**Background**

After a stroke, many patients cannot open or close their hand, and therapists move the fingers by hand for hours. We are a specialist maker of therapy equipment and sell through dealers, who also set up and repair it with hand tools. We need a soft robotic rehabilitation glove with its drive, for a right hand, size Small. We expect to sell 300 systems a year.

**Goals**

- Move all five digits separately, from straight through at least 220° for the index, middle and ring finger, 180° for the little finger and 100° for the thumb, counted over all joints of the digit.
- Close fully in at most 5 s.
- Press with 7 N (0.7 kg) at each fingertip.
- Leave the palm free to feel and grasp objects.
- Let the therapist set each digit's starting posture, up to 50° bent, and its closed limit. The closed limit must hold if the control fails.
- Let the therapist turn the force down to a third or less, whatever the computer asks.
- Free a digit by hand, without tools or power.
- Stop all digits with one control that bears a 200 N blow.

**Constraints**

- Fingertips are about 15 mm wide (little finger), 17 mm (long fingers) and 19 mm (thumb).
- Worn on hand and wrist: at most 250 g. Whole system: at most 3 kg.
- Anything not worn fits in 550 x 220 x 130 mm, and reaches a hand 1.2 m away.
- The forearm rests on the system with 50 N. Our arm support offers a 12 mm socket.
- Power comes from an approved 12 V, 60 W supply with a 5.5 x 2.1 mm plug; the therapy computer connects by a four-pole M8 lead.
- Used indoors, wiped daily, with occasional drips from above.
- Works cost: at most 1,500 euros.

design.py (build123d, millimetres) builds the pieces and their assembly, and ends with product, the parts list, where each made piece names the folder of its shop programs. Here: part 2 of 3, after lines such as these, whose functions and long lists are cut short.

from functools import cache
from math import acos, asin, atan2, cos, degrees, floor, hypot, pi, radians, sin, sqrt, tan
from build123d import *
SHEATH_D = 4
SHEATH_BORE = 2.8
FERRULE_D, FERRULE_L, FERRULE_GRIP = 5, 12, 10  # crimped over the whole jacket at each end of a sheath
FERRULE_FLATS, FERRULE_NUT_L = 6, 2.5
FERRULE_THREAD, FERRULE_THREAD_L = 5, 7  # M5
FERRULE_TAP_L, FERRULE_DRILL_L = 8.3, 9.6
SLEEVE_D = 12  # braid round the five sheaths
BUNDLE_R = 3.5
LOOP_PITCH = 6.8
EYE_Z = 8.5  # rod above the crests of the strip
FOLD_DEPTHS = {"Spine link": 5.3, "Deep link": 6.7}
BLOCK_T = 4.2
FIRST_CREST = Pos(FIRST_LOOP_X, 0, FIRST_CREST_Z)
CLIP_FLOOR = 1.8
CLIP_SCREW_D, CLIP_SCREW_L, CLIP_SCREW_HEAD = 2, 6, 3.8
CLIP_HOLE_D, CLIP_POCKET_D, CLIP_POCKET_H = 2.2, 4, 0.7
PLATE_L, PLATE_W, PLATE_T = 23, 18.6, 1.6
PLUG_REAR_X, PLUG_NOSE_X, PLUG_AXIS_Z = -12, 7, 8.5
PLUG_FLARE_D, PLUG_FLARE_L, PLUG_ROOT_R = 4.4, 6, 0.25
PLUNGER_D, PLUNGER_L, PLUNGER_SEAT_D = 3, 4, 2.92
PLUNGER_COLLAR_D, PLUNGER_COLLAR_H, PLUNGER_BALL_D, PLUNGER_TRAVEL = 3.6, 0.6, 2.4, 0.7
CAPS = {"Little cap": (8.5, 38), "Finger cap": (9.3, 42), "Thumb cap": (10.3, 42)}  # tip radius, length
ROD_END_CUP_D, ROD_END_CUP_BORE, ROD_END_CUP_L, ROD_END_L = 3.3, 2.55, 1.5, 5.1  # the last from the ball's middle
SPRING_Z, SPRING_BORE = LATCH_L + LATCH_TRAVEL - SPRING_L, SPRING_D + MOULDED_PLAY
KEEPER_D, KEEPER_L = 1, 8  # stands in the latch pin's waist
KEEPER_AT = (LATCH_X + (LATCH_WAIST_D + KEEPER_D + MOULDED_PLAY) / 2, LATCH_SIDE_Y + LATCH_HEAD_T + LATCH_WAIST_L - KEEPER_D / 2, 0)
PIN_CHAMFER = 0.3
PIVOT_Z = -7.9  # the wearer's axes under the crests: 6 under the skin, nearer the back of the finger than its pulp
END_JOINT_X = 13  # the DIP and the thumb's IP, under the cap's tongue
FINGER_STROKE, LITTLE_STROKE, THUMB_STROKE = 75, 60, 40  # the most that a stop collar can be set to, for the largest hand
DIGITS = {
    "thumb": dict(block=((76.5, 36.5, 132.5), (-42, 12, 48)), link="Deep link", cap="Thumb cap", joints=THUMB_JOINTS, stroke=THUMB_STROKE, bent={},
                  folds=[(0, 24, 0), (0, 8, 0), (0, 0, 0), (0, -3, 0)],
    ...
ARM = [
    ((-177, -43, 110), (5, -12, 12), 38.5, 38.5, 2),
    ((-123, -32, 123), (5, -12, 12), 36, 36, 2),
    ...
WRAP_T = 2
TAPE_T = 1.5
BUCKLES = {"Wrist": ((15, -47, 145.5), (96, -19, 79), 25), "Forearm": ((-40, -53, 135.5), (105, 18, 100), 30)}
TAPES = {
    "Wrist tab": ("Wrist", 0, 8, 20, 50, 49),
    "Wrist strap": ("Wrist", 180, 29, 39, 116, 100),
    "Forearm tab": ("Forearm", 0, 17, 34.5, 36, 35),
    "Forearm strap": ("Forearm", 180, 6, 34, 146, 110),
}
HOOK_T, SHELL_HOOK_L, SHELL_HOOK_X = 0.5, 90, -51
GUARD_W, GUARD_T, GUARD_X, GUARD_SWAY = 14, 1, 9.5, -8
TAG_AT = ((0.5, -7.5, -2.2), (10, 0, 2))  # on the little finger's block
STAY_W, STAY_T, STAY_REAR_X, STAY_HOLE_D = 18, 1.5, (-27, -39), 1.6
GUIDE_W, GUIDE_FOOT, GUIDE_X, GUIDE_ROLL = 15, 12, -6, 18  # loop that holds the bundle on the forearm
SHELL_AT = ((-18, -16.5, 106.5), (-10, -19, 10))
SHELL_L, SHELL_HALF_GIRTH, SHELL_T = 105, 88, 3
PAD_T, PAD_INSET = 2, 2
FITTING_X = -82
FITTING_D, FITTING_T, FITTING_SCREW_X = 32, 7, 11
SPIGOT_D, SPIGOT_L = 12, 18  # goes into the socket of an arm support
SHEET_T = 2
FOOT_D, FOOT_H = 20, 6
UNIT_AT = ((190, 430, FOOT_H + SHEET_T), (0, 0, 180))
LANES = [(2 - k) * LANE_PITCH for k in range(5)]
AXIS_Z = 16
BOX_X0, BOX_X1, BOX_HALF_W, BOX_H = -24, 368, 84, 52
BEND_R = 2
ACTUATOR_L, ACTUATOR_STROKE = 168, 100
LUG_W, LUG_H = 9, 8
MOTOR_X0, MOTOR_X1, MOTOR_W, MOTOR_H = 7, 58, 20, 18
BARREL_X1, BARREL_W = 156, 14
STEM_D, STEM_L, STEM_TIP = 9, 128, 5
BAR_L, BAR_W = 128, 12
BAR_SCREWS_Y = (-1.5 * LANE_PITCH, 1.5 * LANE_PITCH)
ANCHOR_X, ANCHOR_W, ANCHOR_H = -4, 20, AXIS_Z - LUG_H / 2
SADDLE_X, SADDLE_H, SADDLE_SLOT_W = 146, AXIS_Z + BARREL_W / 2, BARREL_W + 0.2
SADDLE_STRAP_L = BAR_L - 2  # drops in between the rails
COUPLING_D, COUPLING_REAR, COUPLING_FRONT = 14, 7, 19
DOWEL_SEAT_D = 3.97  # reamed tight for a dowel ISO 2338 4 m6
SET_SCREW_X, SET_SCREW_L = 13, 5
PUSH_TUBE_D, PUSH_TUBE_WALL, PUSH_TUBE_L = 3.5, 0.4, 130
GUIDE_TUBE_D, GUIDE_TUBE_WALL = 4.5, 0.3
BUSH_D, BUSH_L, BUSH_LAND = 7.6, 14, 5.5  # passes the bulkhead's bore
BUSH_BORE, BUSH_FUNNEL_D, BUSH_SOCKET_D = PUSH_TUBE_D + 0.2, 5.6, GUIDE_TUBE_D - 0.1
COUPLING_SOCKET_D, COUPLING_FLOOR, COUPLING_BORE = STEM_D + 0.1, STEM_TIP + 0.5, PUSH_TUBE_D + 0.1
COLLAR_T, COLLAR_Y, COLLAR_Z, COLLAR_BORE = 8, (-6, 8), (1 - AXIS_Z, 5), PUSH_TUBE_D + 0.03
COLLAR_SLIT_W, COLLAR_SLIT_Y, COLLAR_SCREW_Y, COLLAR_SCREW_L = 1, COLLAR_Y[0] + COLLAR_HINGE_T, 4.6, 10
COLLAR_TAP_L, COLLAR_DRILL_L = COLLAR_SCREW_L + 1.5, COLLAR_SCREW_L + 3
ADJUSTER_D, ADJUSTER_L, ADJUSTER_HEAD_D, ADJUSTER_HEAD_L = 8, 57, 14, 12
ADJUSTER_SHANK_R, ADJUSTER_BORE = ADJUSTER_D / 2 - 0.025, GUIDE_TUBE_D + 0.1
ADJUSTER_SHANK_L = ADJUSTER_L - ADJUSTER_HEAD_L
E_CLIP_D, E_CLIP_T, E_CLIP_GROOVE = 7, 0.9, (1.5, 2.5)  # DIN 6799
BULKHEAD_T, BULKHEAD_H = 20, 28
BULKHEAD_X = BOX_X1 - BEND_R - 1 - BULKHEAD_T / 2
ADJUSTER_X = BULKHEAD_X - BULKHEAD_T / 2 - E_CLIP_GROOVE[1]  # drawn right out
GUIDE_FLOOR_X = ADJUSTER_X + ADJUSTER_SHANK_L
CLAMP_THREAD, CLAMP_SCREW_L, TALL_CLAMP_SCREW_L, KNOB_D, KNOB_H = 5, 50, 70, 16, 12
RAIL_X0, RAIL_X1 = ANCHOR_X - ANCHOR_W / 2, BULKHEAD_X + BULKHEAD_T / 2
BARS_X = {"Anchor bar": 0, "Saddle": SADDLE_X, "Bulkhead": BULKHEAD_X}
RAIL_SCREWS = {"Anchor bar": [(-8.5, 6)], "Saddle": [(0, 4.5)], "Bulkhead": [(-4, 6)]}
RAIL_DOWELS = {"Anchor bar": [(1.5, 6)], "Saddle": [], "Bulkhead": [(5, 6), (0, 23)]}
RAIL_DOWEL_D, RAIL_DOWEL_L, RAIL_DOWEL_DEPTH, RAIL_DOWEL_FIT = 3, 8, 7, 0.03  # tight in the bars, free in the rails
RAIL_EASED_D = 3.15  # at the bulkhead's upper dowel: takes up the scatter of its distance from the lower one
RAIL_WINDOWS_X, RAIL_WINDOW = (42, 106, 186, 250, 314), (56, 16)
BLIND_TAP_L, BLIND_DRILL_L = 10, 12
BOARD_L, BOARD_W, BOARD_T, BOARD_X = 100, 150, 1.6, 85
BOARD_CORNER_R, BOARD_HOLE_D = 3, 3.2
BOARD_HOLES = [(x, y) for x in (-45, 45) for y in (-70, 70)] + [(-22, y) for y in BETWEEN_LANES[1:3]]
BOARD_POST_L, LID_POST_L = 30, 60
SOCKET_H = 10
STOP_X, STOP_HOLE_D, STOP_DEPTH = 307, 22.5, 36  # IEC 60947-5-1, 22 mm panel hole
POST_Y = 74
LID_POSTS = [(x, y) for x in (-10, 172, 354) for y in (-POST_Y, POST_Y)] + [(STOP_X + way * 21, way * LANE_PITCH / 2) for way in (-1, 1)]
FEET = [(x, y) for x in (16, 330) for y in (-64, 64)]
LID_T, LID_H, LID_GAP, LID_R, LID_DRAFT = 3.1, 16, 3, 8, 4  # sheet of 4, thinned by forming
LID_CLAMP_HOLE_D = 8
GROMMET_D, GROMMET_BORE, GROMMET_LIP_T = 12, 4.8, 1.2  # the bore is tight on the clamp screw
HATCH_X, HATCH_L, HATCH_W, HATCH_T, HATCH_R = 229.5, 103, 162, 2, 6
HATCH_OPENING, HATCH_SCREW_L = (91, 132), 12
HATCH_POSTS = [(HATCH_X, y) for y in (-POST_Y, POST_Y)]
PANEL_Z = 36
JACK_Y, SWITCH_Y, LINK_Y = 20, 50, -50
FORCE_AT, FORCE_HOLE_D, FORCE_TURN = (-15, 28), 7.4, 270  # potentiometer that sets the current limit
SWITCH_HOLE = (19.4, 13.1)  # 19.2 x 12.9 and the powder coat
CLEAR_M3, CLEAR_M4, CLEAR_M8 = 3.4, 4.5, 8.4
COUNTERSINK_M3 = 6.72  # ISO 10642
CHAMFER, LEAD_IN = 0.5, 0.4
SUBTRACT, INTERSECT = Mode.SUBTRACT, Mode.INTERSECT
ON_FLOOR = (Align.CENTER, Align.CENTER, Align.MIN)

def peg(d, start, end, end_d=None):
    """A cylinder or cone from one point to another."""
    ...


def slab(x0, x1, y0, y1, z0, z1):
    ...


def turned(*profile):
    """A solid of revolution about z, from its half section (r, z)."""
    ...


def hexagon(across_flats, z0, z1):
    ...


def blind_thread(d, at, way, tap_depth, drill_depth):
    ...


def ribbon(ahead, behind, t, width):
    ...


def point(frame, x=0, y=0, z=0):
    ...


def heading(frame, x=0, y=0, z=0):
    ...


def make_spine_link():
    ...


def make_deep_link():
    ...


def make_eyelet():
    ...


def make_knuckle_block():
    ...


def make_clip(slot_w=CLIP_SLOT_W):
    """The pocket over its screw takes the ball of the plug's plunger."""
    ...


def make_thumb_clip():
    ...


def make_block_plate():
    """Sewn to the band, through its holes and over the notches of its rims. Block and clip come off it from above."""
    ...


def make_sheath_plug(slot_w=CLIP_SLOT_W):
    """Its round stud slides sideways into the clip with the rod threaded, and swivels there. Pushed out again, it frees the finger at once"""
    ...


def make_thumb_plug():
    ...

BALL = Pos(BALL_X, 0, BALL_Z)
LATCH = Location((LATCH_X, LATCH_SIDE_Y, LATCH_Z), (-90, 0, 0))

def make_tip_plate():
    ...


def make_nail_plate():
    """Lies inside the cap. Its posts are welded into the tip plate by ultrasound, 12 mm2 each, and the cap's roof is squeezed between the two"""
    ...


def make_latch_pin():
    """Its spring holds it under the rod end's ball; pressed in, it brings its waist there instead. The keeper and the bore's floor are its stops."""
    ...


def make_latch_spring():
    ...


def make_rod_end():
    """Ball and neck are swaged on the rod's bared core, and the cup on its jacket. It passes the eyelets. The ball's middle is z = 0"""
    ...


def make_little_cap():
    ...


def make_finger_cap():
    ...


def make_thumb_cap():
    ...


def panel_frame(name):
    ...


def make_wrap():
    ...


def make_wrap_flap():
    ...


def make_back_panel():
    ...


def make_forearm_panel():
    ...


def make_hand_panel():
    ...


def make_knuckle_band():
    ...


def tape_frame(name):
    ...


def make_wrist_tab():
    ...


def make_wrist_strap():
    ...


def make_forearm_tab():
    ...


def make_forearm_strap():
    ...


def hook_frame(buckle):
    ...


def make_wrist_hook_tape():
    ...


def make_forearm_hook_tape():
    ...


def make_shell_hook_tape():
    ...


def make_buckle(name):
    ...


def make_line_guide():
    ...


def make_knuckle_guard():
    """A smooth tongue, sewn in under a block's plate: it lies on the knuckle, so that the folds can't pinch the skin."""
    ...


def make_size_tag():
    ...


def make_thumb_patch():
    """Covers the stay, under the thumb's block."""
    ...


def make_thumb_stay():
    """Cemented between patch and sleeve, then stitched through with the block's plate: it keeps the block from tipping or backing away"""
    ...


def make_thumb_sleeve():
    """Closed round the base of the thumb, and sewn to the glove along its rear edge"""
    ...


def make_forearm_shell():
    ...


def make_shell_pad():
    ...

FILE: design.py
FITTING_PROFILE = [(SPIGOT_D / 2 - 1, -FITTING_T - SPIGOT_L), (SPIGOT_D / 2, 1 - FITTING_T - SPIGOT_L), (SPIGOT_D / 2, -FITTING_T), (FITTING_D / 2 - 1, -FITTING_T), (FITTING_D / 2, 1 - FITTING_T), (FITTING_D / 2, 0)]


def make_support_fitting():
    with BuildPart() as part:
        add(turned((0, -FITTING_T - SPIGOT_L), *FITTING_PROFILE, (0, 0)))
        with GridLocations(2 * FITTING_SCREW_X, 0, 2, 1):
            Hole(3 / 2, FITTING_T)  # M3
    return part.part


# ================================================================ drive unit
FLOOR_M4 = LID_POSTS + HATCH_POSTS + [(x, y) for x in BARS_X.values() for y in BAR_SCREWS_Y]
FLOOR_M3 = [(BOARD_X + x, y) for x, y in BOARD_HOLES]
CORNER_RELIEF = 0.5


def make_chassis():
    """A tray with four folded walls."""
    length, middle, inset = BOX_X1 - BOX_X0, (BOX_X0 + BOX_X1) / 2, BEND_R + CORNER_RELIEF
    with BuildPart() as part:
        for span, width, turn in ((length, 2 * BOX_HALF_W, 0), (2 * BOX_HALF_W, length, 90)):
            steps = [(span / 2 - BEND_R, BEND_R, 90), (BOX_H - BEND_R, 0, 0)]
            with Locations(Location((middle, 0, -SHEET_T), (0, 0, turn))):
                add(ribbon(steps, steps, SHEET_T, width - 2 * inset))
        for places, d in ((FLOOR_M4, CLEAR_M4), (FLOOR_M3, CLEAR_M3)):
            with Locations(*places):
                Hole(d / 2, SHEET_T)
        with BuildSketch(Plane.YZ.offset(BOX_X1)):
            add(front_openings())
        with BuildSketch(Plane.YZ.offset(BOX_X0 - SHEET_T)):
            add(rear_openings())
        extrude(amount=SHEET_T, mode=SUBTRACT)
    return part.part


def front_openings():
    with BuildSketch() as openings:
        with Locations(*[(y, AXIS_Z) for y in LANES]):
            Circle(ADJUSTER_D / 2 + 1)
    return openings.sketch


def rear_openings():
    with BuildSketch() as openings:
        with Locations((JACK_Y, PANEL_Z), (LINK_Y, PANEL_Z)):
            Circle(CLEAR_M8 / 2)
        with Locations((SWITCH_Y, PANEL_Z)):
            Rectangle(*SWITCH_HOLE)
        with Locations(FORCE_AT):
            Circle(FORCE_HOLE_D / 2)
    return openings.sketch


def lid_form(skin, depth):
    """The lid's inside, grown by skin; the underside of its top is z = 0."""
    with BuildPart() as part:
        grow = LID_GAP + skin + depth * tan(radians(LID_DRAFT))
        with BuildSketch(Plane.XY.offset(-depth)), Locations(((BOX_X0 + BOX_X1) / 2, 0)):
            RectangleRounded(BOX_X1 - BOX_X0 + 2 * (SHEET_T + grow), 2 * (BOX_HALF_W + SHEET_T + grow), LID_R + grow)
        extrude(amount=depth + skin, taper=LID_DRAFT)
        fillet(part.edges().group_by(Axis.Z)[-1], LID_R - 1 + skin)
    return part.part


def make_lid():
    """Its skirt hangs over the chassis' walls: drips run off, and air passes between them."""
    with BuildPart() as part:
        add(lid_form(LID_T, LID_H))
        add(lid_form(0, LID_H), mode=SUBTRACT)
        with Locations(*LID_POSTS, *HATCH_POSTS):
            Hole(CLEAR_M4 / 2, LID_T)
        with Locations((STOP_X, 0)):
            Hole(STOP_HOLE_D / 2, LID_T)
        with Locations(*[(BULKHEAD_X, y) for y in LANES]):
            Hole(LID_CLAMP_HOLE_D / 2, LID_T)
        with BuildSketch(), Locations((HATCH_X, 0)):
            RectangleRounded(*HATCH_OPENING, HATCH_R)
        extrude(amount=LID_T, mode=SUBTRACT)
    return part.part


def make_hatch():
    with BuildPart() as part:
        with BuildSketch():
            RectangleRounded(HATCH_L, HATCH_W, HATCH_R)
            with GridLocations(0, 2 * POST_Y, 1, 2):
                Circle(CLEAR_M4 / 2, mode=SUBTRACT)
        extrude(amount=HATCH_T)
    return part.part


def bar_ends(places):
    """Mouth and direction of a hole at each place, in both ends of a bar."""
    return [((x, -way * BAR_L / 2, z), (0, way, 0)) for way in (1, -1) for x, z in places]


def rail_holes(bar):
    threads = [hole for at, way in bar_ends(RAIL_SCREWS[bar]) for hole in blind_thread(4, at, way, BLIND_TAP_L, BLIND_DRILL_L)]
    return threads + [peg(RAIL_DOWEL_D - RAIL_DOWEL_FIT, at, Vector(at) + Vector(way) * RAIL_DOWEL_DEPTH) for at, way in bar_ends(RAIL_DOWELS[bar])]


def along_rail(places):
    return [(BARS_X[bar] + x, z) for bar in places for x, z in places[bar]]


def rail_blank():
    with BuildSketch() as blank:
        with Locations((RAIL_X0, 0)):
            RectangleRounded(RAIL_X1 - RAIL_X0, BULKHEAD_H, 2, align=Align.MIN)
        with Locations(*along_rail(RAIL_SCREWS)):
            Circle(CLEAR_M4 / 2, mode=SUBTRACT)
        with Locations(*[(x, BULKHEAD_H / 2) for x in RAIL_WINDOWS_X]):
            SlotOverall(*RAIL_WINDOW, mode=SUBTRACT)
    return blank.sketch


def rail_dowel_holes():
    """Place and diameter of each."""
    *close, upper = along_rail(RAIL_DOWELS)
    return [*[(place, RAIL_DOWEL_D + RAIL_DOWEL_FIT) for place in close], (upper, RAIL_EASED_D)]


def make_side_rail():
    with BuildPart() as part:
        extrude(rail_blank(), SHEET_T)
        for place, d in rail_dowel_holes():
            with Locations(place):
                Hole(d / 2)
    return part.part


def make_anchor_bar():
    """Takes the rear eyes of the actuators."""
    with BuildPart() as part:
        with Locations((ANCHOR_X, 0)):
            Box(ANCHOR_W, BAR_L, ANCHOR_H, align=ON_FLOOR)
        with Locations(*[(0, y) for y in (*LANES, *BAR_SCREWS_Y)]):
            Hole(4 / 2)  # M4
        add(rail_holes("Anchor bar"), mode=SUBTRACT)
    return part.part


def make_saddle():
    with BuildPart() as part:
        Box(BAR_W, BAR_L, SADDLE_H, align=ON_FLOOR)
        with Locations(*[(0, y, SADDLE_H - BARREL_W) for y in LANES]):
            Box(BAR_W, SADDLE_SLOT_W, BARREL_W, align=ON_FLOOR, mode=SUBTRACT)
        with Locations(*[(0, y) for y in BAR_SCREWS_Y]):
            Hole(4 / 2)  # M4, from both sides
        add(rail_holes("Saddle"), mode=SUBTRACT)
    return part.part


def make_saddle_strap():
    with BuildPart() as part:
        with BuildSketch():
            RectangleRounded(BAR_W + 2, SADDLE_STRAP_L, 2)
            with Locations(*[(0, y) for y in BAR_SCREWS_Y]):
                Circle(CLEAR_M4 / 2, mode=SUBTRACT)
        extrude(amount=SHEET_T)
    return part.part


def make_bulkhead():
    """Five screw clamps in line with the stems."""
    with BuildPart() as part:
        Box(BULKHEAD_T, BAR_L, BULKHEAD_H, align=ON_FLOOR)
        with Locations(Plane.YZ.offset(BULKHEAD_T / 2)):
            with Locations(*[(y, AXIS_Z) for y in LANES]):
                CounterSinkHole(ADJUSTER_D / 2, ADJUSTER_D / 2 + LEAD_IN, counter_sink_angle=90)  # H7
        with Locations(*[(0, y, BULKHEAD_H) for y in LANES]):
            Hole(CLAMP_THREAD / 2, BULKHEAD_H - AXIS_Z)
        for y in BAR_SCREWS_Y:
            add(blind_thread(4, (0, y, 0), (0, 0, 1), BLIND_TAP_L, BLIND_DRILL_L), mode=SUBTRACT)
        add(rail_holes("Bulkhead"), mode=SUBTRACT)
    return part.part


def make_coupling():
    """Pinned to the stem's eye at z = 0; a set screw holds the push tube."""
    with BuildPart() as part:
        add(peg(COUPLING_D, (0, 0, -COUPLING_REAR), (0, 0, COUPLING_FRONT)))
        chamfer(part.edges().filter_by(GeomType.CIRCLE), CHAMFER)
        add(peg(COUPLING_SOCKET_D, (0, 0, -COUPLING_REAR), (0, 0, COUPLING_FLOOR)), mode=SUBTRACT)
        Hole(COUPLING_BORE / 2)
        add(peg(DOWEL_SEAT_D, (-COUPLING_D, 0, 0), (COUPLING_D, 0, 0)), mode=SUBTRACT)
        add(peg(3, (-COUPLING_D, 0, SET_SCREW_X), (0, 0, SET_SCREW_X)), mode=SUBTRACT)  # M3
    return part.part


def tube(d, wall, length):
    with BuildPart() as part:
        Cylinder(d / 2, length, align=ON_FLOOR)
        Hole(d / 2 - wall)
    return part.part


def make_push_tube():
    """Crimped on the rod at the end that the coupling holds; it slides in the guide tube, so that the rod can't buckle."""
    return tube(PUSH_TUBE_D, PUSH_TUBE_WALL, PUSH_TUBE_L)


def make_stop_collar():
    """A slit clamp on the push tube. With the digit closed as far as the patient bears, it is slid up to the stop bush and screwed tight."""
    with BuildPart() as part:
        add(slab(-COLLAR_T / 2, COLLAR_T / 2, *COLLAR_Y, *COLLAR_Z))
        with Locations(Plane.YZ.offset(COLLAR_T / 2), Plane.ZY.offset(COLLAR_T / 2)):
            CounterSinkHole(COLLAR_BORE / 2, COLLAR_BORE / 2 + PIN_CHAMFER, counter_sink_angle=90)
        with Locations((0, COLLAR_SCREW_Y, COLLAR_Z[1])):
            Hole(CLEAR_M3 / 2, COLLAR_Z[1])
        add(blind_thread(3, (0, COLLAR_SCREW_Y, COLLAR_Z[1]), (0, 0, -1), COLLAR_TAP_L, COLLAR_DRILL_L), mode=SUBTRACT)
        add(slab(-COLLAR_T, COLLAR_T, COLLAR_SLIT_Y, COLLAR_Y[1], -COLLAR_SLIT_W / 2, COLLAR_SLIT_W / 2), mode=SUBTRACT)
    return part.part


def stop_x(travel):
    """Where the stop collar's front is after that travel, if it is set back against the coupling."""
    return ACTUATOR_L + COUPLING_FRONT + COLLAR_T + travel


def guide_length(travel):
    return GUIDE_FLOOR_X - stop_x(travel) - BUSH_LAND


def make_guide_tube():
    return tube(GUIDE_TUBE_D, GUIDE_TUBE_WALL, guide_length(FINGER_STROKE))


def make_little_guide_tube():
    return tube(GUIDE_TUBE_D, GUIDE_TUBE_WALL, guide_length(LITTLE_STROKE))


def make_thumb_guide_tube():
    return tube(GUIDE_TUBE_D, GUIDE_TUBE_WALL, guide_length(THUMB_STROKE))


def make_stop_bush():
    """Guides the push tube at the guide tube's mouth. The stop collar meets it when the digit is closed, wherever the adjuster is set."""
    with BuildPart() as part:
        Cylinder(BUSH_D / 2, BUSH_L, align=ON_FLOOR)
        with Locations(Rot(180, 0, 0)):
            CounterSinkHole(BUSH_BORE / 2, BUSH_FUNNEL_D / 2, counter_sink_angle=90)
        with Locations((0, 0, BUSH_L)):
            CounterSinkHole(BUSH_SOCKET_D / 2, BUSH_SOCKET_D / 2 + LEAD_IN, BUSH_L - BUSH_LAND, 90)
    return part.part


def make_adjuster():
    """Holds guide tube and sheath end to end. Right out, it lets the finger open to straight and no further; slid in, the finger starts bent."""
    head, step = ADJUSTER_HEAD_D / 2, ADJUSTER_SHANK_L
    with BuildPart() as part:
        add(turned((0, 0), (ADJUSTER_SHANK_R - CHAMFER, 0), (ADJUSTER_SHANK_R, CHAMFER), (ADJUSTER_SHANK_R, step), (head - CHAMFER, step), (head, step + CHAMFER),
                   (head, ADJUSTER_L - CHAMFER), (head - CHAMFER, ADJUSTER_L), (0, ADJUSTER_L)))
        with BuildSketch(Plane.XY.offset(E_CLIP_GROOVE[0])):
            Circle(ADJUSTER_D)
            Circle(E_CLIP_D / 2, mode=SUBTRACT)
        extrude(amount=E_CLIP_GROOVE[1] - E_CLIP_GROOVE[0], mode=SUBTRACT)
        Hole(SHEATH_BORE / 2)
        add(blind_thread(FERRULE_THREAD, (0, 0, ADJUSTER_L), (0, 0, -1), FERRULE_TAP_L, FERRULE_DRILL_L), mode=SUBTRACT)
        Cylinder(ADJUSTER_BORE / 2, step, align=ON_FLOOR, mode=SUBTRACT)
    return part.part


def make_control_board():
    with BuildPart() as part:
        with BuildSketch():
            RectangleRounded(BOARD_L, BOARD_W, BOARD_CORNER_R)
            with Locations(*BOARD_HOLES):
                Circle(BOARD_HOLE_D / 2, mode=SUBTRACT)
        extrude(amount=BOARD_T)
    return part.part


# ================================================================ bought parts
def make_actuator_case():
    with BuildPart() as part:
        add(slab(MOTOR_X0, MOTOR_X1, -MOTOR_W / 2, MOTOR_W / 2, -MOTOR_H / 2, MOTOR_H / 2))
        add(slab(MOTOR_X1, BARREL_X1, -BARREL_W / 2, BARREL_W / 2, -BARREL_W / 2, BARREL_W / 2))
        fillet(part.edges().filter_by(Axis.X), 1.5)
        add(slab(0, MOTOR_X0, -LUG_W / 2, LUG_W / 2, -LUG_H / 2, LUG_H / 2))
        Cylinder(LUG_W / 2, LUG_H)
        Hole(4.2 / 2)
        add(peg(STEM_D + 0.1, (ACTUATOR_L + STEM_TIP - STEM_L, 0, 0), (BARREL_X1, 0, 0)), mode=SUBTRACT)
    return part.part


def make_actuator_stem():
    with BuildPart() as part:
        add(peg(STEM_D, (STEM_TIP - STEM_L, 0, 0), (STEM_TIP, 0, 0)))
        chamfer(part.edges().filter_by(GeomType.CIRCLE), 0.5)
        Hole(4.1 / 2)
    return part.part


def make_cap_screw(d, length):
    """ISO 4762"""
    with BuildPart() as part:
        head = 0.75 * d + 0.5
        add(turned((0, -length), (0.38 * d, -length), (d / 2, 0.12 * d - length), (d / 2, 0), (head, 0), (head, 0.9 * d), (0.9 * head, d), (0, d)))
        add(hexagon(0.75 * d, 0.45 * d, d), mode=SUBTRACT)
    return part.part


def make_button_screw(d, length):
    """ISO 7380"""
    with BuildPart() as part:
        with BuildSketch(Plane.XZ):
            with BuildLine():
                Polyline((0.42 * d, 0.55 * d), (0, 0.55 * d), (0, -length), (0.38 * d, -length), (d / 2, 0.12 * d - length), (d / 2, 0), (0.95 * d, 0), (0.95 * d, 0.08 * d))
                RadiusArc((0.42 * d, 0.55 * d), (0.95 * d, 0.08 * d), d)
            make_face()
        revolve(axis=Axis.Z)
        add(hexagon(d / 2 + 0.5, 0.2 * d, d), mode=SUBTRACT)
    return part.part


def make_countersunk_screw(d, length, head):
    with BuildPart() as part:
        add(turned((0, -length), (0.4 * d, -length), (d / 2, 0.1 * d - length), (d / 2, (d - head) / 2), (head / 2, 0), (0, 0)))
        add(hexagon(2 * d / 3, -0.4 * d, 0), mode=SUBTRACT)
    return part.part


def make_set_screw():
    """ISO 4026 M3"""
    with BuildPart() as part:
        add(turned((0, -SET_SCREW_L), (1.15, -SET_SCREW_L), (1.5, 0.36 - SET_SCREW_L), (1.5, 0), (0, 0)))
        add(hexagon(1.5, -2, 0), mode=SUBTRACT)
    return part.part


def make_clamp_screw(length):
    """A knurled plastic knob on a steel stud."""
    stud, knob = CLAMP_THREAD / 2, KNOB_D / 2
    with BuildPart() as part:
        add(turned((0, -length), (stud - CHAMFER, -length), (stud, CHAMFER - length), (stud, 0), (knob, 0), (knob, KNOB_H - 1), (knob - 1, KNOB_H), (0, KNOB_H)))
        with PolarLocations(knob + 0.2, 24):
            Cylinder(0.5, KNOB_H, align=ON_FLOOR, mode=SUBTRACT)
    return part.part


def make_knurled_screw(d, length, height, rim):
    """DIN 464"""
    with BuildPart() as part:
        add(turned((0, -length), (0.38 * d, -length), (d / 2, 0.12 * d - length), (d / 2, 0), (d, 0), (d, height - rim), (2 * d, height - rim), (2 * d, height), (0, height)))
        chamfer(part.edges().filter_by(GeomType.CIRCLE).group_by(SortBy.RADIUS)[-1], PIN_CHAMFER)
    return part.part


def make_dowel(d, length):
    """ISO 2338 m6"""
    return turned((0, 0), (0.4 * d, 0), (d / 2, 0.1 * d), (d / 2, length - 0.1 * d), (0.4 * d, length), (0, length))


def make_ferrule():
    """Threaded conduit end; its shoulder is z = 0."""
    with BuildPart() as part:
        add([peg(FERRULE_THREAD, (0, 0, -FERRULE_THREAD_L), (0, 0, 0)), peg(FERRULE_D, (0, 0, 0), (0, 0, FERRULE_L)), hexagon(FERRULE_FLATS, 0, FERRULE_NUT_L)])
        chamfer(part.edges().sort_by(Axis.Z)[0], CHAMFER)
        with Locations((0, 0, FERRULE_L)):
            CounterBoreHole(SHEATH_BORE / 2, (SHEATH_D + 0.1) / 2, FERRULE_GRIP)
    return part.part


def make_plug_plunger():
    """Smooth ball plunger; the face of its collar is z = 0."""
    with BuildPart() as part:
        Cylinder(PLUNGER_D / 2, PLUNGER_L, align=ON_FLOOR)
        chamfer(part.edges().sort_by(Axis.Z)[-1], PIN_CHAMFER)
        Cylinder(PLUNGER_COLLAR_D / 2, PLUNGER_COLLAR_H, align=ON_FLOOR)
        with Locations((0, 0, PLUNGER_BALL_D / 2 - PLUNGER_TRAVEL)):
            Sphere(PLUNGER_BALL_D / 2)
    return part.part


def make_e_clip():
    """DIN 6799"""
    with BuildPart() as part:
        with BuildSketch():
            Circle(E_CLIP_D)
            Circle(E_CLIP_D / 2, mode=SUBTRACT)
            Polygon((0, -2.4), (E_CLIP_D, -4.2), (E_CLIP_D, 4.2), (0, 2.4), align=None, mode=SUBTRACT)
        extrude(amount=E_CLIP_T)
    return part.part


POST_THREAD_L = 10


def make_post(d, across_flats, length):
    with BuildPart() as part:
        add(hexagon(across_flats, 0, length))
        with Locations((0, 0, 0), (0, 0, length)):
            Hole(d / 2, POST_THREAD_L)
    return part.part


def make_foot():
    return turned((0, -FOOT_H), (0.42 * FOOT_D, -FOOT_H), (FOOT_D / 2, 0), (0, 0))


def make_lid_grommet():
    """Closes round a clamp screw, so that drips stay out; the lid's underside is z = 0."""
    bore, groove, rim, top = GROMMET_BORE / 2, LID_CLAMP_HOLE_D / 2, GROMMET_D / 2, LID_T + GROMMET_LIP_T
    return turned((bore, -GROMMET_LIP_T), (rim, -GROMMET_LIP_T), (rim, 0), (groove, 0), (groove, LID_T), (rim, LID_T), (rim, top), (bore, top))


def make_supply_jack():
    """Panel socket 5.5 x 2.1, M8 x 1"""
    return turned((0, -13), (3.25, -13), (3.25, -8), (4, -8), (4, 0), (5, 0), (5, 2), (2.85, 2), (2.85, -7.5), (1, -7.5), (1, 1), (0, 1))


def make_link_socket():
    """IEC 61076-2-104, M8 x 1, four poles"""
    with BuildPart() as part:
        add(turned((0, -13), (3, -13), (3, -8), (4, -8), (4, 0), (5.5, 0), (5.5, 2), (4.5, 2), (4.5, 8), (3.5, 8), (3.5, 3), (2.6, 3), (2.6, 7), (0, 7)))
        with Locations((0, 0, 7)), PolarLocations(1.6, 4, 0, 270):
            Hole(0.5, 4)
    return part.part


def make_panel_nut():
    """ISO 4035 M8 x 1"""
    with BuildPart() as part:
        add(hexagon(13, 0, 4))
        add(turned((4, 0), (6.5, 0), (7.6, 0.8), (7.6, 3.2), (6.5, 4), (4, 4)), mode=INTERSECT)
    return part.part


def make_force_pot():
    """16 mm potentiometer with a bush M7 x 0.75; its shoulder is z = 0."""
    with BuildPart() as part:
        add(turned((0, -9), (8.5, -9), (8.5, 0), (3.5, 0), (3.5, 7), (3.03, 7), (3.03, -4), (0, -4)))
        add([slab(-13, -6, y - 1, y + 1, -3, -2.5) for y in (-5, 0, 5)])
    return part.part


def make_force_knob():
    """The potentiometer's shaft with its fluted pointer knob."""
    with BuildPart() as part:
        add(turned((0, -4), (3, -4), (3, 7.5), (8, 7.5), (8, 19), (7, 20), (0, 20)))
        with PolarLocations(8.4, 12):
            Cylinder(1, 20, align=ON_FLOOR, mode=SUBTRACT)
        add(slab(2, 8, -0.4, 0.4, 19.5, 20), mode=SUBTRACT)
    return part.part


def make_force_nut():
    with BuildPart() as part:
        add(hexagon(10, 0, 2))
        Hole(3.5)
    return part.part


def make_rocker_switch():
    with BuildPart() as part:
        add([slab(-10.5, 10.5, -7.5, 7.5, 0, 2), slab(-9.5, 9.5, -6.35, 6.35, -11, 0)])
        add([slab(x - 0.4, x + 0.4, -2.4, 2.4, -17.1, -11) for x in (-3.5, 3.5)])
        with BuildSketch(Plane.XZ):
            Polygon((-8.3, 2), (8.3, 2), (8.3, 5.1), (0, 3.1), (-8.3, 3.1), align=None)
        extrude(amount=5, both=True)
    return part.part


def make_stop_button():
    """Mushroom head on a 22 mm body with its contact block."""
    with BuildPart() as part:
        add(turned((0, -STOP_DEPTH), (9.5, -STOP_DEPTH), (9.5, -14), (11, -14), (11, 0), (15, 0), (15, 7), (9, 8), (9, 14), (20, 17), (20, 26), (0, 28)))
        fillet(part.edges().filter_by(GeomType.CIRCLE).group_by(Axis.Z)[-1], 4)
    return part.part


def make_stop_nut():
    with BuildPart() as part:
        add(hexagon(27, 0, 5))
        Hole(11)
    return part.part


# ================================================================ places on the hand
def block_frame(digit):
    return Location(*DIGITS[digit]["block"])


@cache
def spine_frames(digit):
    """The places of a digit's crests, of its links, and of its cap."""
    *folds, last_fold = DIGITS[digit]["folds"]
    crests, links = [block_frame(digit) * FIRST_CREST], []
    for fold in folds:
        links.append(crests[-1] * Rot(*fold))
        crests.append(links[-1] * Pos(LOOP_PITCH, 0, 0))
    return crests, links, crests[-1] * Rot(*last_fold)


def cap_frame(digit):
    return spine_frames(digit)[2]


def fold_axes(digit):
    """For each fold and for the cap's tongue: a point of the wearer's axis, its flexion as drawn, and what is left of it to the closed digit."""
    d, (_, links, tip) = DIGITS[digit], spine_frames(digit)
    pivots = [point(link, LOOP_PITCH / 2, 0, PIVOT_Z) for link in links] + [point(tip, END_JOINT_X, 0, PIVOT_Z)]
    for pivot, joint in zip(pivots, d["over"]):
        bent, share = d["bent"].get(joint, 0), d["over"].count(joint)
        yield pivot, bent / share, (d["joints"].get(joint, 0) - bent) / share

@cache
def rod_run(digit, part):
    """The rod's length from the first eyelet to the ball, in arcs, and the ball's swing, with the digit at that part of its way from the pose as drawn to the closed one."""
    crests, _, tip = spine_frames(digit)
    guides, moved = [crests[0] * Pos(0, 0, EYE_Z)], Location()
    for guide, (pivot, _, angle) in zip([crest * Pos(0, 0, EYE_Z) for crest in crests[1:]] + [tip * BALL], fold_axes(digit)):
        moved *= Location(pivot, heading(tip, y=1), part * angle) * Pos(-pivot)
        guides.append(moved * guide)
    turns = [heading(a, 1).get_angle(heading(b, 1)) for a, b in zip(guides, guides[1:])]
    chords = [b.position - a.position for a, b in zip(guides, guides[1:])]
    last_turn = 2 * heading(guides[-2], 1).get_angle(chords[-1])
    halves = [max(radians(turn) / 2, 0.001) for turn in (*turns[:-1], last_turn)]
    return sum(chord.length * half / sin(half) for chord, half in zip(chords, halves)), turns[-1] - last_turn


def closing_feed(digit):
    return rod_run(digit, 1)[0] - rod_run(digit, 0)[0]


def degrees_per_mm(digit):
    """Flexion of all the digit's joints together for each mm of rod."""
    return sum(angle for _, _, angle in fold_axes(digit)) / closing_feed(digit)


def stroke(digit):
    """Rod fed from the pose as drawn to the two stops, with the stop collar set just short of this hand's closed digit."""
    return [-round(sum(DIGITS[digit]["bent"].values()) / degrees_per_mm(digit)), floor(closing_feed(digit))]


def collar_setting(digit):
    """From the coupling to the stop collar."""
    opened, closed = stroke(digit)
    return DIGITS[digit]["stroke"] - (closed - opened)


def fold_names(digit):
    """For each fold, the hinge that carries it; the body beyond a hinge has the hinge's name. Folds over one joint share its angle."""
    over, names = DIGITS[digit]["over"], []
    for i, joint in enumerate(over):
        share = f" {over[:i + 1].count(joint)} of {over.count(joint)}" if over.count(joint) > 1 else ""
        names.append(f"{digit} {joint}{share}" if joint else names[-1])
    return names


# ================================================================ places in the drive unit, and the ways of the lines
UNIT = Location(*UNIT_AT)
SHELL = Location(*SHELL_AT)
ALONG_X, UPSIDE_DOWN = Rot(0, 90, 0), Rot(180, 0, 0)
REARWARD = Rot(0, -90, 0)
FORCE = UNIT * Pos(BOX_X0, *FORCE_AT) * REARWARD * Rot(0, 0, 180)
GUIDE = Location(*ARM[2][:2]) * Rot(GUIDE_ROLL, 0, 0) * Pos(GUIDE_X, 0, ARM[2][3] + WRAP_T + TAPE_T + SLEEVE_D / 2 + 0.7) * Rot(0, 3, 0)


def lane(digit):
    return UNIT * Pos(0, LANES[list(DIGITS).index(digit)], AXIS_Z)


def stem_eye(digit):
    return lane(digit) * Pos(ACTUATOR_L - stroke(digit)[0], 0, 0)


def clip_frame(digit):
    return block_frame(digit) * Pos(0, 0, BLOCK_T)


def latch_frame(digit):
    return cap_frame(digit) * LATCH


def collar_frame(digit):
    return stem_eye(digit) * Pos(COUPLING_FRONT + collar_setting(digit) + COLLAR_T / 2, 0, 0)


def bush_frame(digit):
    return lane(digit) * Pos(stop_x(DIGITS[digit]["stroke"]), 0, 0) * ALONG_X


def rail_frames(places):
    """On the outside of both rails, with z pointing out."""
    return [UNIT * Pos(x, way * (BAR_L / 2 + SHEET_T), z) * Rot(-90 * way, 0, 0) for way in (-1, 1) for x, z in along_rail(places)]


def waypoint(body, frame, x=0, y=0, z=0, way=(1, 0, 0)):
    return [body, [round(v, 2) for v in point(frame, x, y, z)], [round(v, 3) for v in heading(frame, *way).normalized()]]


def bundle_frames():
    """From the front of the drive unit round a half turn to the loop on the forearm."""
    start, end = point(UNIT, BOX_X1 + 180, 0, AXIS_Z), point(GUIDE, -150)
    radius, middle = (start.Y - end.Y + 20) / 2, (start.Y + end.Y - 20) / 2
    turn = [Pos(start.X - radius * sin(radians(a)), middle + radius * cos(radians(a)), z) * Rot(0, 0, 180 + a) * Rot(0, -climb, 0)
            for a, z, climb in ((0, start.Z, 0), (45, SLEEVE_D / 2 + 1, 0), (90, SLEEVE_D / 2 + 1, 0), (135, 50, 22), (180, 115, 15))]
    return [*turn, GUIDE * Pos(-60, 0, 1), GUIDE * Pos(-10, 0, 0), GUIDE * Pos(9, 0, 0)]


def sheath_way(digit):
    k = list(DIGITS).index(digit)
    around = radians((18, -54, 90, -126, 162)[k])
    way = [waypoint(f"{digit} adjuster", lane(digit), ADJUSTER_X + ADJUSTER_L + FERRULE_L + x) for x in (-FERRULE_GRIP, 5)]
    way += [waypoint("frame", frame, 0, BUNDLE_R * cos(around), BUNDLE_R * sin(around)) for frame in bundle_frames()]
    way.append(waypoint("frame", Location(*ARM[5][:2]) * Rot(8 * k, 0, 0), 0, 0, ARM[5][3] + 6))
    return way + [waypoint(f"{digit} plug", clip_frame(digit), PLUG_REAR_X - FERRULE_L + x, 0, PLUG_AXIS_Z) for x in (-1, FERRULE_GRIP)]


def rod_way(digit):
    bodies = ["frame", *fold_names(digit)]
    way = [waypoint(f"{digit} stem", stem_eye(digit), STEM_TIP + 1), *sheath_way(digit)[1:], waypoint(f"{digit} plug", clip_frame(digit), PLUG_NOSE_X - PLUG_FLARE_L, 0, PLUG_AXIS_Z)]
    way += [waypoint(body, crest, 0, 0, EYE_Z) for body, crest in zip(bodies, spine_frames(digit)[0])]
    return way + [waypoint(f"{digit} rod end", cap_frame(digit) * BALL, ROD_END_CUP_L - ROD_END_L)]


def lead(d, finish, *points):
    return {"d": d, "finish": finish, "through": [waypoint("frame", UNIT, *at, way=way) for at, way in points]}


def board_socket(x, y):
    return (BOARD_X + x, y, BOARD_POST_L + BOARD_T + SOCKET_H), (0, 0, -1)


def copies(name, *numbers):
    """Name-1 to Name-n, or the copies from one number to another."""
    return [f"{name}-{n}" for n in range(numbers[0] if numbers[1:] else 1, numbers[-1] + 1)]


if __name__ == "__main__":
    link, deep_link, eyelet, block, clip, plate = make_spine_link(), make_deep_link(), make_eyelet(), make_knuckle_block(), make_clip(), make_block_plate()
    tip_plate, nail_plate, rod_end, plug, plunger, ferrule = make_tip_plate(), make_nail_plate(), make_rod_end(), make_sheath_plug(), make_plug_plunger(), make_ferrule()
    latch_pin, latch_spring, keeper, guard = make_latch_pin(), make_latch_spring(), make_dowel(KEEPER_D, KEEPER_L), make_knuckle_guard()
    finger_cap, case, stem, coupling = make_finger_cap(), make_actuator_case(), make_actuator_stem(), make_coupling()
    push_tube, guide_tube, bush, adjuster, e_clip = make_push_tube(), make_guide_tube(), make_stop_bush(), make_adjuster(), make_e_clip()
    rail, rail_dowel, clamp_screw, tall_clamp_screw = make_side_rail(), make_dowel(RAIL_DOWEL_D, RAIL_DOWEL_L), make_clamp_screw(CLAMP_SCREW_L), make_clamp_screw(TALL_CLAMP_SCREW_L)
    clip_screw, shell_screw = make_countersunk_screw(CLIP_SCREW_D, CLIP_SCREW_L, CLIP_SCREW_HEAD), make_countersunk_screw(3, 8, COUNTERSINK_M3)
    m3, m4, eye_screw, set_screw, dowel = make_button_screw(3, 8), make_button_screw(4, 10), make_cap_screw(4, 16), make_set_screw(), make_dowel(4, COUPLING_D)
    board_post, lid_post, foot, panel_nut = make_post(3, 5.5, BOARD_POST_L), make_post(4, 7, LID_POST_L), make_foot(), make_panel_nut()
    grommet = make_lid_grommet()
    collar, collar_screw, hatch_screw = make_stop_collar(), make_knurled_screw(3, COLLAR_SCREW_L, 7.5, 2.5), make_knurled_screw(4, HATCH_SCREW_L, 9.5, 3.5)
    fingers, long_fingers = list(DIGITS)[1:], list(DIGITS)[1:-1]
    assembly = Compound(children=[
        UNIT * make_chassis(),  # Chassis-1
        *[UNIT * Pos(x, y, -SHEET_T) * foot for x, y in FEET],  # Foot
        UNIT * make_anchor_bar(),  # Anchor bar-1
        UNIT * Pos(SADDLE_X, 0, 0) * make_saddle(),  # Saddle-1
        UNIT * Pos(SADDLE_X, 0, SADDLE_H) * make_saddle_strap(),  # Saddle strap-1
        UNIT * Pos(BULKHEAD_X, 0, 0) * make_bulkhead(),  # Bulkhead-1
        *[UNIT * Pos(x, y, -SHEET_T) * UPSIDE_DOWN * m4 for x, y in FLOOR_M4],  # Floor screw
        *[UNIT * Pos(0, y, 0) * Rot(90, 0, 0) * rail for y in (-BAR_L / 2, BAR_L / 2 + SHEET_T)],  # Side rail
        *[place * m4 for place in rail_frames(RAIL_SCREWS)],  # Rail screw
        *[place * UPSIDE_DOWN * rail_dowel for place in rail_frames(RAIL_DOWELS)],  # Rail dowel
        *[UNIT * Pos(SADDLE_X, y, SADDLE_H + SHEET_T) * m4 for y in BAR_SCREWS_Y],  # Saddle screw
        *[lane(d) * case for d in DIGITS],  # Actuator case
        *[stem_eye(d) * stem for d in DIGITS],  # Actuator stem
        *[lane(d) * Pos(0, 0, LUG_H / 2) * eye_screw for d in DIGITS],  # Eye screw
        *[stem_eye(d) * ALONG_X * coupling for d in DIGITS],  # Coupling
        *[stem_eye(d) * Pos(0, 0, -COUPLING_D / 2) * dowel for d in DIGITS],  # Coupling pin
        *[stem_eye(d) * Pos(SET_SCREW_X, 0, PUSH_TUBE_D / 2 + SET_SCREW_L) * set_screw for d in DIGITS],  # Set screw
        *[stem_eye(d) * Pos(STEM_TIP, 0, 0) * ALONG_X * push_tube for d in DIGITS],  # Push tube
        *[collar_frame(d) * collar for d in DIGITS],  # Stop collar
        *[collar_frame(d) * Pos(0, COLLAR_SCREW_Y, COLLAR_Z[1]) * collar_screw for d in DIGITS],  # Collar screw
        bush_frame("thumb") * Pos(0, 0, BUSH_LAND) * make_thumb_guide_tube(),  # Thumb guide tube-1
        *[bush_frame(d) * Pos(0, 0, BUSH_LAND) * guide_tube for d in long_fingers],  # Guide tube
        bush_frame("little") * Pos(0, 0, BUSH_LAND) * make_little_guide_tube(),  # Little guide tube-1
        *[bush_frame(d) * bush for d in DIGITS],  # Stop bush
        *[lane(d) * Pos(ADJUSTER_X, 0, 0) * ALONG_X * adjuster for d in DIGITS],  # Adjuster
        *[lane(d) * Pos(ADJUSTER_X + E_CLIP_GROOVE[0], 0, 0) * ALONG_X * e_clip for d in DIGITS],  # Adjuster clip
        *[lane(d) * Pos(ADJUSTER_X + ADJUSTER_L, 0, 0) * ALONG_X * ferrule for d in DIGITS],  # Adjuster ferrule
        *[UNIT * Pos(BULKHEAD_X, y, AXIS_Z + ADJUSTER_SHANK_R + CLAMP_SCREW_L) * clamp_screw for y in LANES[::2]],  # Clamp screw
        *[UNIT * Pos(BULKHEAD_X, y, AXIS_Z + ADJUSTER_SHANK_R + TALL_CLAMP_SCREW_L) * tall_clamp_screw for y in LANES[1::2]],  # Tall clamp screw
        *[UNIT * Pos(x, y, 0) * board_post for x, y in FLOOR_M3],  # Board post
        *[UNIT * Pos(x, y, -SHEET_T) * UPSIDE_DOWN * m3 for x, y in FLOOR_M3],  # Post screw
        UNIT * Pos(BOARD_X, 0, BOARD_POST_L) * make_control_board(),  # Control board-1
        *[UNIT * Pos(x, y, BOARD_POST_L + BOARD_T) * m3 for x, y in FLOOR_M3],  # Board screw
        UNIT * Pos(BOX_X0 - SHEET_T, JACK_Y, PANEL_Z) * REARWARD * make_supply_jack(),  # Supply jack-1
        UNIT * Pos(BOX_X0 - SHEET_T, LINK_Y, PANEL_Z) * REARWARD * make_link_socket(),  # Link socket-1
        *[UNIT * Pos(BOX_X0, y, PANEL_Z) * ALONG_X * panel_nut for y in (JACK_Y, LINK_Y)],  # Panel nut
        UNIT * Pos(BOX_X0 - SHEET_T, SWITCH_Y, PANEL_Z) * REARWARD * Rot(0, 0, 90) * make_rocker_switch(),  # Power switch-1
        FORCE * make_force_pot(),  # Force potentiometer-1
        FORCE * Rot(0, 0, 180 - FORCE_TURN / 2) * make_force_knob(),  # Force knob-1
        FORCE * Pos(0, 0, SHEET_T) * make_force_nut(),  # Force nut-1
        *[UNIT * Pos(x, y, 0) * lid_post for x, y in LID_POSTS + HATCH_POSTS],  # Lid post
        UNIT * Pos(0, 0, LID_POST_L) * make_lid(),  # Lid-1
        *[UNIT * Pos(BULKHEAD_X, y, LID_POST_L) * grommet for y in LANES],  # Lid grommet
        *[UNIT * Pos(x, y, LID_POST_L + LID_T) * m4 for x, y in LID_POSTS],  # Lid screw
        UNIT * Pos(HATCH_X, 0, LID_POST_L + LID_T) * make_hatch(),  # Hatch-1
        *[UNIT * Pos(x, y, LID_POST_L + LID_T + HATCH_T) * hatch_screw for x, y in HATCH_POSTS],  # Hatch screw
        UNIT * Pos(STOP_X, 0, LID_POST_L + LID_T) * make_stop_button(),  # Stop button-1
        UNIT * Pos(STOP_X, 0, LID_POST_L) * UPSIDE_DOWN * make_stop_nut(),  # Stop nut-1
        panel_frame("Wrap") * make_wrap(),  # Wrap-1
        panel_frame("Wrap flap") * Pos(0, 0, WRAP_T) * make_wrap_flap(),  # Wrap flap-1
        panel_frame("Back panel") * make_back_panel(),  # Back panel-1
        panel_frame("Forearm panel") * make_forearm_panel(),  # Forearm panel-1
        panel_frame("Hand panel") * make_hand_panel(),  # Hand panel-1
        panel_frame("Knuckle band") * make_knuckle_band(),  # Knuckle band-1
        tape_frame("Wrist tab") * make_wrist_tab(),  # Wrist tab-1
        tape_frame("Wrist strap") * make_wrist_strap(),  # Wrist strap-1
        tape_frame("Forearm tab") * make_forearm_tab(),  # Forearm tab-1
        tape_frame("Forearm strap") * make_forearm_strap(),  # Forearm strap-1
        hook_frame("Wrist") * make_wrist_hook_tape(),  # Wrist hook tape-1
        hook_frame("Forearm") * make_forearm_hook_tape(),  # Forearm hook tape-1
        Location(*BUCKLES["Wrist"][:2]) * make_buckle("Wrist"),  # Wrist buckle-1
        Location(*BUCKLES["Forearm"][:2]) * make_buckle("Forearm"),  # Forearm buckle-1
        GUIDE * Pos(0, 0, SLEEVE_D / 2 + 0.2) * make_line_guide(),  # Line guide-1
        block_frame("little") * Location(*TAG_AT) * make_size_tag(),  # Size tag-1
        block_frame("thumb") * Pos(0, 0, -PLATE_T - TAPE_T) * make_thumb_patch(),  # Thumb patch-1
        block_frame("thumb") * Pos(0, 0, -PLATE_T - TAPE_T - STAY_T) * make_thumb_stay(),  # Thumb stay-1
        block_frame("thumb") * Pos(0, 0, -PLATE_T - TAPE_T - STAY_T) * UPSIDE_DOWN * make_thumb_sleeve(),  # Thumb sleeve-1
        SHELL * make_forearm_shell(),  # Forearm shell-1
        SHELL * Pos(0, 0, SHELL_T) * make_shell_pad(),  # Shell pad-1
        SHELL * Pos(SHELL_HOOK_X, 0, SHELL_T + PAD_T) * make_shell_hook_tape(),  # Shell hook tape-1
        SHELL * Pos(FITTING_X, 0, 0) * make_support_fitting(),  # Support fitting-1
        *[SHELL * Pos(FITTING_X + x, 0, SHELL_T) * shell_screw for x in (-FITTING_SCREW_X, FITTING_SCREW_X)],  # Shell screw
        *[block_frame(d) * Location((GUARD_X, 0, -PLATE_T - GUARD_T), (0, 0, GUARD_SWAY)) * guard for d in fingers],  # Knuckle guard
        *[block_frame(d) * plate for d in DIGITS],  # Block plate
        *[block_frame(d) * FIRST_CREST * block for d in DIGITS],  # Knuckle block
        clip_frame("thumb") * make_thumb_clip(),  # Thumb clip-1
        *[clip_frame(d) * clip for d in fingers],  # Clip
        *[clip_frame(d) * Pos(0, 0, CLIP_FLOOR - CLIP_POCKET_H) * clip_screw for d in DIGITS],  # Clip screw
        clip_frame("thumb") * make_thumb_plug(),  # Thumb plug-1
        *[clip_frame(d) * plug for d in fingers],  # Sheath plug
        *[clip_frame(d) * Pos(0, 0, CLIP_FLOOR) * plunger for d in DIGITS],  # Plug plunger
        *[clip_frame(d) * Pos(PLUG_REAR_X, 0, PLUG_AXIS_Z) * REARWARD * ferrule for d in DIGITS],  # Plug ferrule
        *[place * link for d in DIGITS if DIGITS[d]["link"] == "Spine link" for place in spine_frames(d)[1]],  # Spine link
        *[place * deep_link for d in DIGITS if DIGITS[d]["link"] == "Deep link" for place in spine_frames(d)[1]],  # Deep link
        *[crest * Pos(0, 0, EYE_Z) * ALONG_X * eyelet for d in DIGITS for crest in spine_frames(d)[0]],  # Eyelet
        cap_frame("thumb") * make_thumb_cap(),  # Thumb cap-1
        *[cap_frame(d) * finger_cap for d in long_fingers],  # Finger cap
        cap_frame("little") * make_little_cap(),  # Little cap-1
        *[cap_frame(d) * tip_plate for d in DIGITS],  # Tip plate
        *[cap_frame(d) * nail_plate for d in DIGITS],  # Nail plate
        *[latch_frame(d) * latch_pin for d in DIGITS],  # Latch pin
        *[latch_frame(d) * Pos(0, 0, SPRING_Z) * latch_spring for d in DIGITS],  # Latch spring
        *[cap_frame(d) * Pos(KEEPER_AT) * keeper for d in DIGITS],  # Latch keeper
        *[cap_frame(d) * BALL * ALONG_X * rod_end for d in DIGITS],  # Rod end
    ])

    def made(material, finish, *names, **more):
        return {name: {"folder": name.lower().replace(" ", "_"), "material": material, "finish": finish, **more} for name in names}

    def thread(male, d, pitch, z0, z1):
        return {"male": male, "d": d, "pitch": pitch, "from": [0, 0, z0], "to": [0, 0, z1]}

    def post(d, pitch, length):
        return {"bought": f"hexagon spacer M{d} x {length}, tapped at both ends", "material": "aluminium 6061-T6", "finish": "aluminium",
                "threads": [thread(False, d, pitch, 0, POST_THREAD_L), thread(False, d, pitch, length, length - POST_THREAD_L)]}

    def put(names, frame, *way, travel=30):
        return {"put": [names] if isinstance(names, str) else names, "from": list(heading(frame, *way)), "travel": travel}

    CYAN, BLACK_CLOTH = "#58c4ee plastic", "#1b1b1d fabric"
    actuator = f"linear actuator 12 V 650 mA, 35:1 gears and lead screw, {ACTUATOR_STROKE} mm stroke, 50 N, with potentiometer"
    potentiometer = "potentiometer 10k linear, 16 mm, with pointer knob"
    pieces = {
        **made("fabric", "#2b2b2b fabric", "Wrap", "Wrap flap", "Back panel", "Thumb sleeve", "Size tag"),
        **made("fabric", BLACK_CLOTH, "Forearm panel", "Hand panel", "Knuckle band", "Thumb patch", "Knuckle guard", "Line guide", "Shell pad", *TAPES),
        **made("fabric", BLACK_CLOTH, "Wrist hook tape", "Forearm hook tape", "Shell hook tape"),
        **made("silicone", "black rubber", "Knuckle block", *FOLD_DEPTHS, *CAPS),
        **made("acetal (POM)", CYAN, "Clip", "Thumb clip", "Sheath plug", "Thumb plug", "Block plate", "Eyelet"),
        **made("acetal (POM)", "black plastic", "Stop bush"),
        **made("PA6-GF30", "#4a4b55 plastic", "Tip plate", "Nail plate"),
        **made("stainless steel 303", "blackened steel", "Latch pin"),
        **made("stainless steel 304", "stainless steel", "Rod end", "Latch spring", "Push tube"),
        **made("brass C260", "brass", "Guide tube", "Little guide tube", "Thumb guide tube"),
        **made("ABS", "#1f222b plastic", "Forearm shell"),
        **made("ABS", "#e9ebee plastic", "Lid"),
        **made("PC", "clear", "Hatch"),
        **made("aluminium 5052-H32", "dark grey paint", "Chassis"),
        **made("aluminium 5052-H32", "aluminium", "Saddle strap", "Side rail"),
        **made("aluminium 5052-H32", "black anodised", "Thumb stay"),
        **made("aluminium 6061-T6", "aluminium", "Anchor bar", "Saddle", "Bulkhead", "Coupling", "Stop collar", "Support fitting"),
        **made("brass C360", "brass", "Adjuster"),
        **made("FR4", "green", "Control board"),
        "Actuator case": {"bought": actuator, "finish": "black plastic", "grams": 58},
        "Actuator stem": {"bought": actuator, "finish": "aluminium", "grams": 16},
        **{name: {"bought": "ISO7380 M4x10"} for name in ("Floor screw", "Rail screw", "Saddle screw", "Lid screw")},
        **{name: {"bought": "ISO7380 M3x8"} for name in ("Post screw", "Board screw")},
        **{f"{name} buckle": {"bought": f"acetal loop buckle for {BUCKLES[name][2]} mm tape", "material": "acetal (POM)", "finish": "#2a2c34 plastic"} for name in BUCKLES},
        **{name: {"bought": f"crimp-on conduit end M{FERRULE_THREAD} x {FERRULE_THREAD_L} for {SHEATH_D} mm conduit", "material": "stainless steel 304", "finish": "blackened steel",
                  "threads": [thread(True, FERRULE_THREAD, 0.8, 0, -FERRULE_THREAD_L)]} for name in ("Adjuster ferrule", "Plug ferrule")},
        "Plug plunger": {"bought": f"press-fit spring ball plunger {PLUNGER_D} x {PLUNGER_L}, 2 to 3.5 N", "material": "stainless steel 304", "finish": "stainless steel"},
        "Latch keeper": {"bought": f"spring pin ISO 8752 {KEEPER_D} x {KEEPER_L}", "material": "stainless spring steel 301", "finish": "stainless steel"},
        **{name: {"bought": f"knurled thumb screw DIN 464 M{d} x {length}", "material": "stainless steel 303", "finish": "stainless steel", "threads": [thread(True, d, pitch, 0, -length)]}
           for name, d, pitch, length in (("Collar screw", 3, 0.5, COLLAR_SCREW_L), ("Hatch screw", 4, 0.7, HATCH_SCREW_L))},
        "Force potentiometer": {"bought": potentiometer, "finish": "zinc steel", "grams": 6, "threads": [thread(True, 7, 0.75, 0, 7)]},
        "Force knob": {"bought": potentiometer, "finish": "black plastic", "grams": 4},
        "Force nut": {"bought": "panel nut M7 x 0.75", "finish": "zinc steel", "grams": 1, "threads": [thread(False, 7, 0.75, 0, 2)]},
        "Rail dowel": {"bought": f"ISO2338 {RAIL_DOWEL_D}x{RAIL_DOWEL_L}"},
        "Adjuster clip": {"bought": f"DIN6799 {E_CLIP_D}"},
        "Eye screw": {"bought": "ISO4762 M4x16"},
        "Shell screw": {"bought": "ISO10642 M3x8"},
        "Set screw": {"bought": f"ISO4026 M3x{SET_SCREW_L}"},
        "Coupling pin": {"bought": f"ISO2338 4x{COUPLING_D}"},
        "Clip screw": {"bought": "countersunk thread-forming screw for plastics 2 x 6", "material": "stainless steel 304", "finish": "blackened steel", "threads": [thread(True, CLIP_SCREW_D, -0.7, -1, -CLIP_SCREW_L)]},
        **{name: {"bought": f"knurled thumb screw M{CLAMP_THREAD} x {length} with a plastic knob {KNOB_D}", "material": "stainless steel 304", "finish": "blackened steel", "grams": grams,
                  "threads": [thread(True, CLAMP_THREAD, 0.8, 0, -length)]} for name, length, grams in (("Clamp screw", CLAMP_SCREW_L, 10), ("Tall clamp screw", TALL_CLAMP_SCREW_L, 13))},
        "Board post": post(3, 0.5, BOARD_POST_L),
        "Lid post": post(4, 0.7, LID_POST_L),
        "Foot": {"bought": f"FOOT {FOOT_D}x{FOOT_H}"},
        "Lid grommet": {"bought": f"silicone grommet for a {LID_CLAMP_HOLE_D} mm hole in 3 mm sheet, bore {GROMMET_BORE}", "material": "silicone", "finish": "black rubber"},
        "Supply jack": {"bought": "JACK 5.5x2.1"},
        "Link socket": {"bought": "panel socket M8, 4 poles, for the computer's serial lead", "material": "brass", "finish": "nickel", "grams": 8, "threads": [thread(True, 8, 1, 0, -8)]},
        "Panel nut": {"bought": "ISO4035 M8x1"},
        "Power switch": {"bought": "SWITCH rocker"},
        "Stop button": {"bought": "emergency stop switch 22 mm, latching, normally closed, 24 V 6 A", "finish": "#c8201c plastic", "grams": 40, "threads": [thread(True, 22, 1, 0, -14)]},
        "Stop nut": {"bought": "panel nut M22 x 1", "finish": "black plastic", "grams": 2, "threads": [thread(False, 22, 1, 0, 5)]},
    }

    joins = [[f"{a}-1", f"{b}-1", "sew"] for a, b in (
        ("Back panel", "Wrap"), ("Forearm panel", "Wrap"), ("Hand panel", "Wrap"), ("Hand panel", "Back panel"), ("Knuckle band", "Back panel"),
        ("Size tag", "Knuckle band"), ("Thumb patch", "Back panel"), ("Line guide", "Forearm panel"), ("Wrist tab", "Wrap"), ("Wrist strap", "Wrap flap"),
        ("Wrap flap", "Wrap"), ("Thumb sleeve", "Hand panel"),
        ("Forearm tab", "Forearm panel"), ("Forearm strap", "Wrap flap"), ("Wrist buckle", "Wrist tab"), ("Forearm buckle", "Forearm tab"),
        ("Wrist hook tape", "Wrist strap"), ("Forearm hook tape", "Forearm strap"), ("Shell hook tape", "Shell pad"))]
    joins.append(["Forearm strap-1", "Shell hook tape-1", "rests"])  # the arm lies in the shell, and the hooks keep it from sliding out
    joins += [["Thumb stay-1", "Thumb sleeve-1", "glue"], ["Thumb stay-1", "Thumb patch-1", "glue"], ["Shell pad-1", "Forearm shell-1", "glue"],
              ["Power switch-1", "Chassis-1", "snap"], *[[name, "Chassis-1", "glue"] for name in copies("Foot", 4)],
              *[[name, "Lid-1", "snap"] for name in copies("Lid grommet", 5)]]
    dowelled = [bar for bar in RAIL_DOWELS for _ in RAIL_DOWELS[bar]] * 2
    joins += [[name, f"{bar}-1", "press"] for name, bar in zip(copies("Rail dowel", len(dowelled)), dowelled)]
    bodies, joints, stops, springs, bends, couples, drives, tools = {"frame": ["Support fitting-1"]}, [], [], [], [], [], [], []
    build_fingers, fit_fingers, build_channels, fit_tubes, couple_lines = [], [], [], [], []
    used = dict.fromkeys([*FOLD_DEPTHS, *CAPS, "Eyelet"], 0)

    def take(name, count):
        used[name] += count
        return copies(name, used[name] - count + 1, used[name])
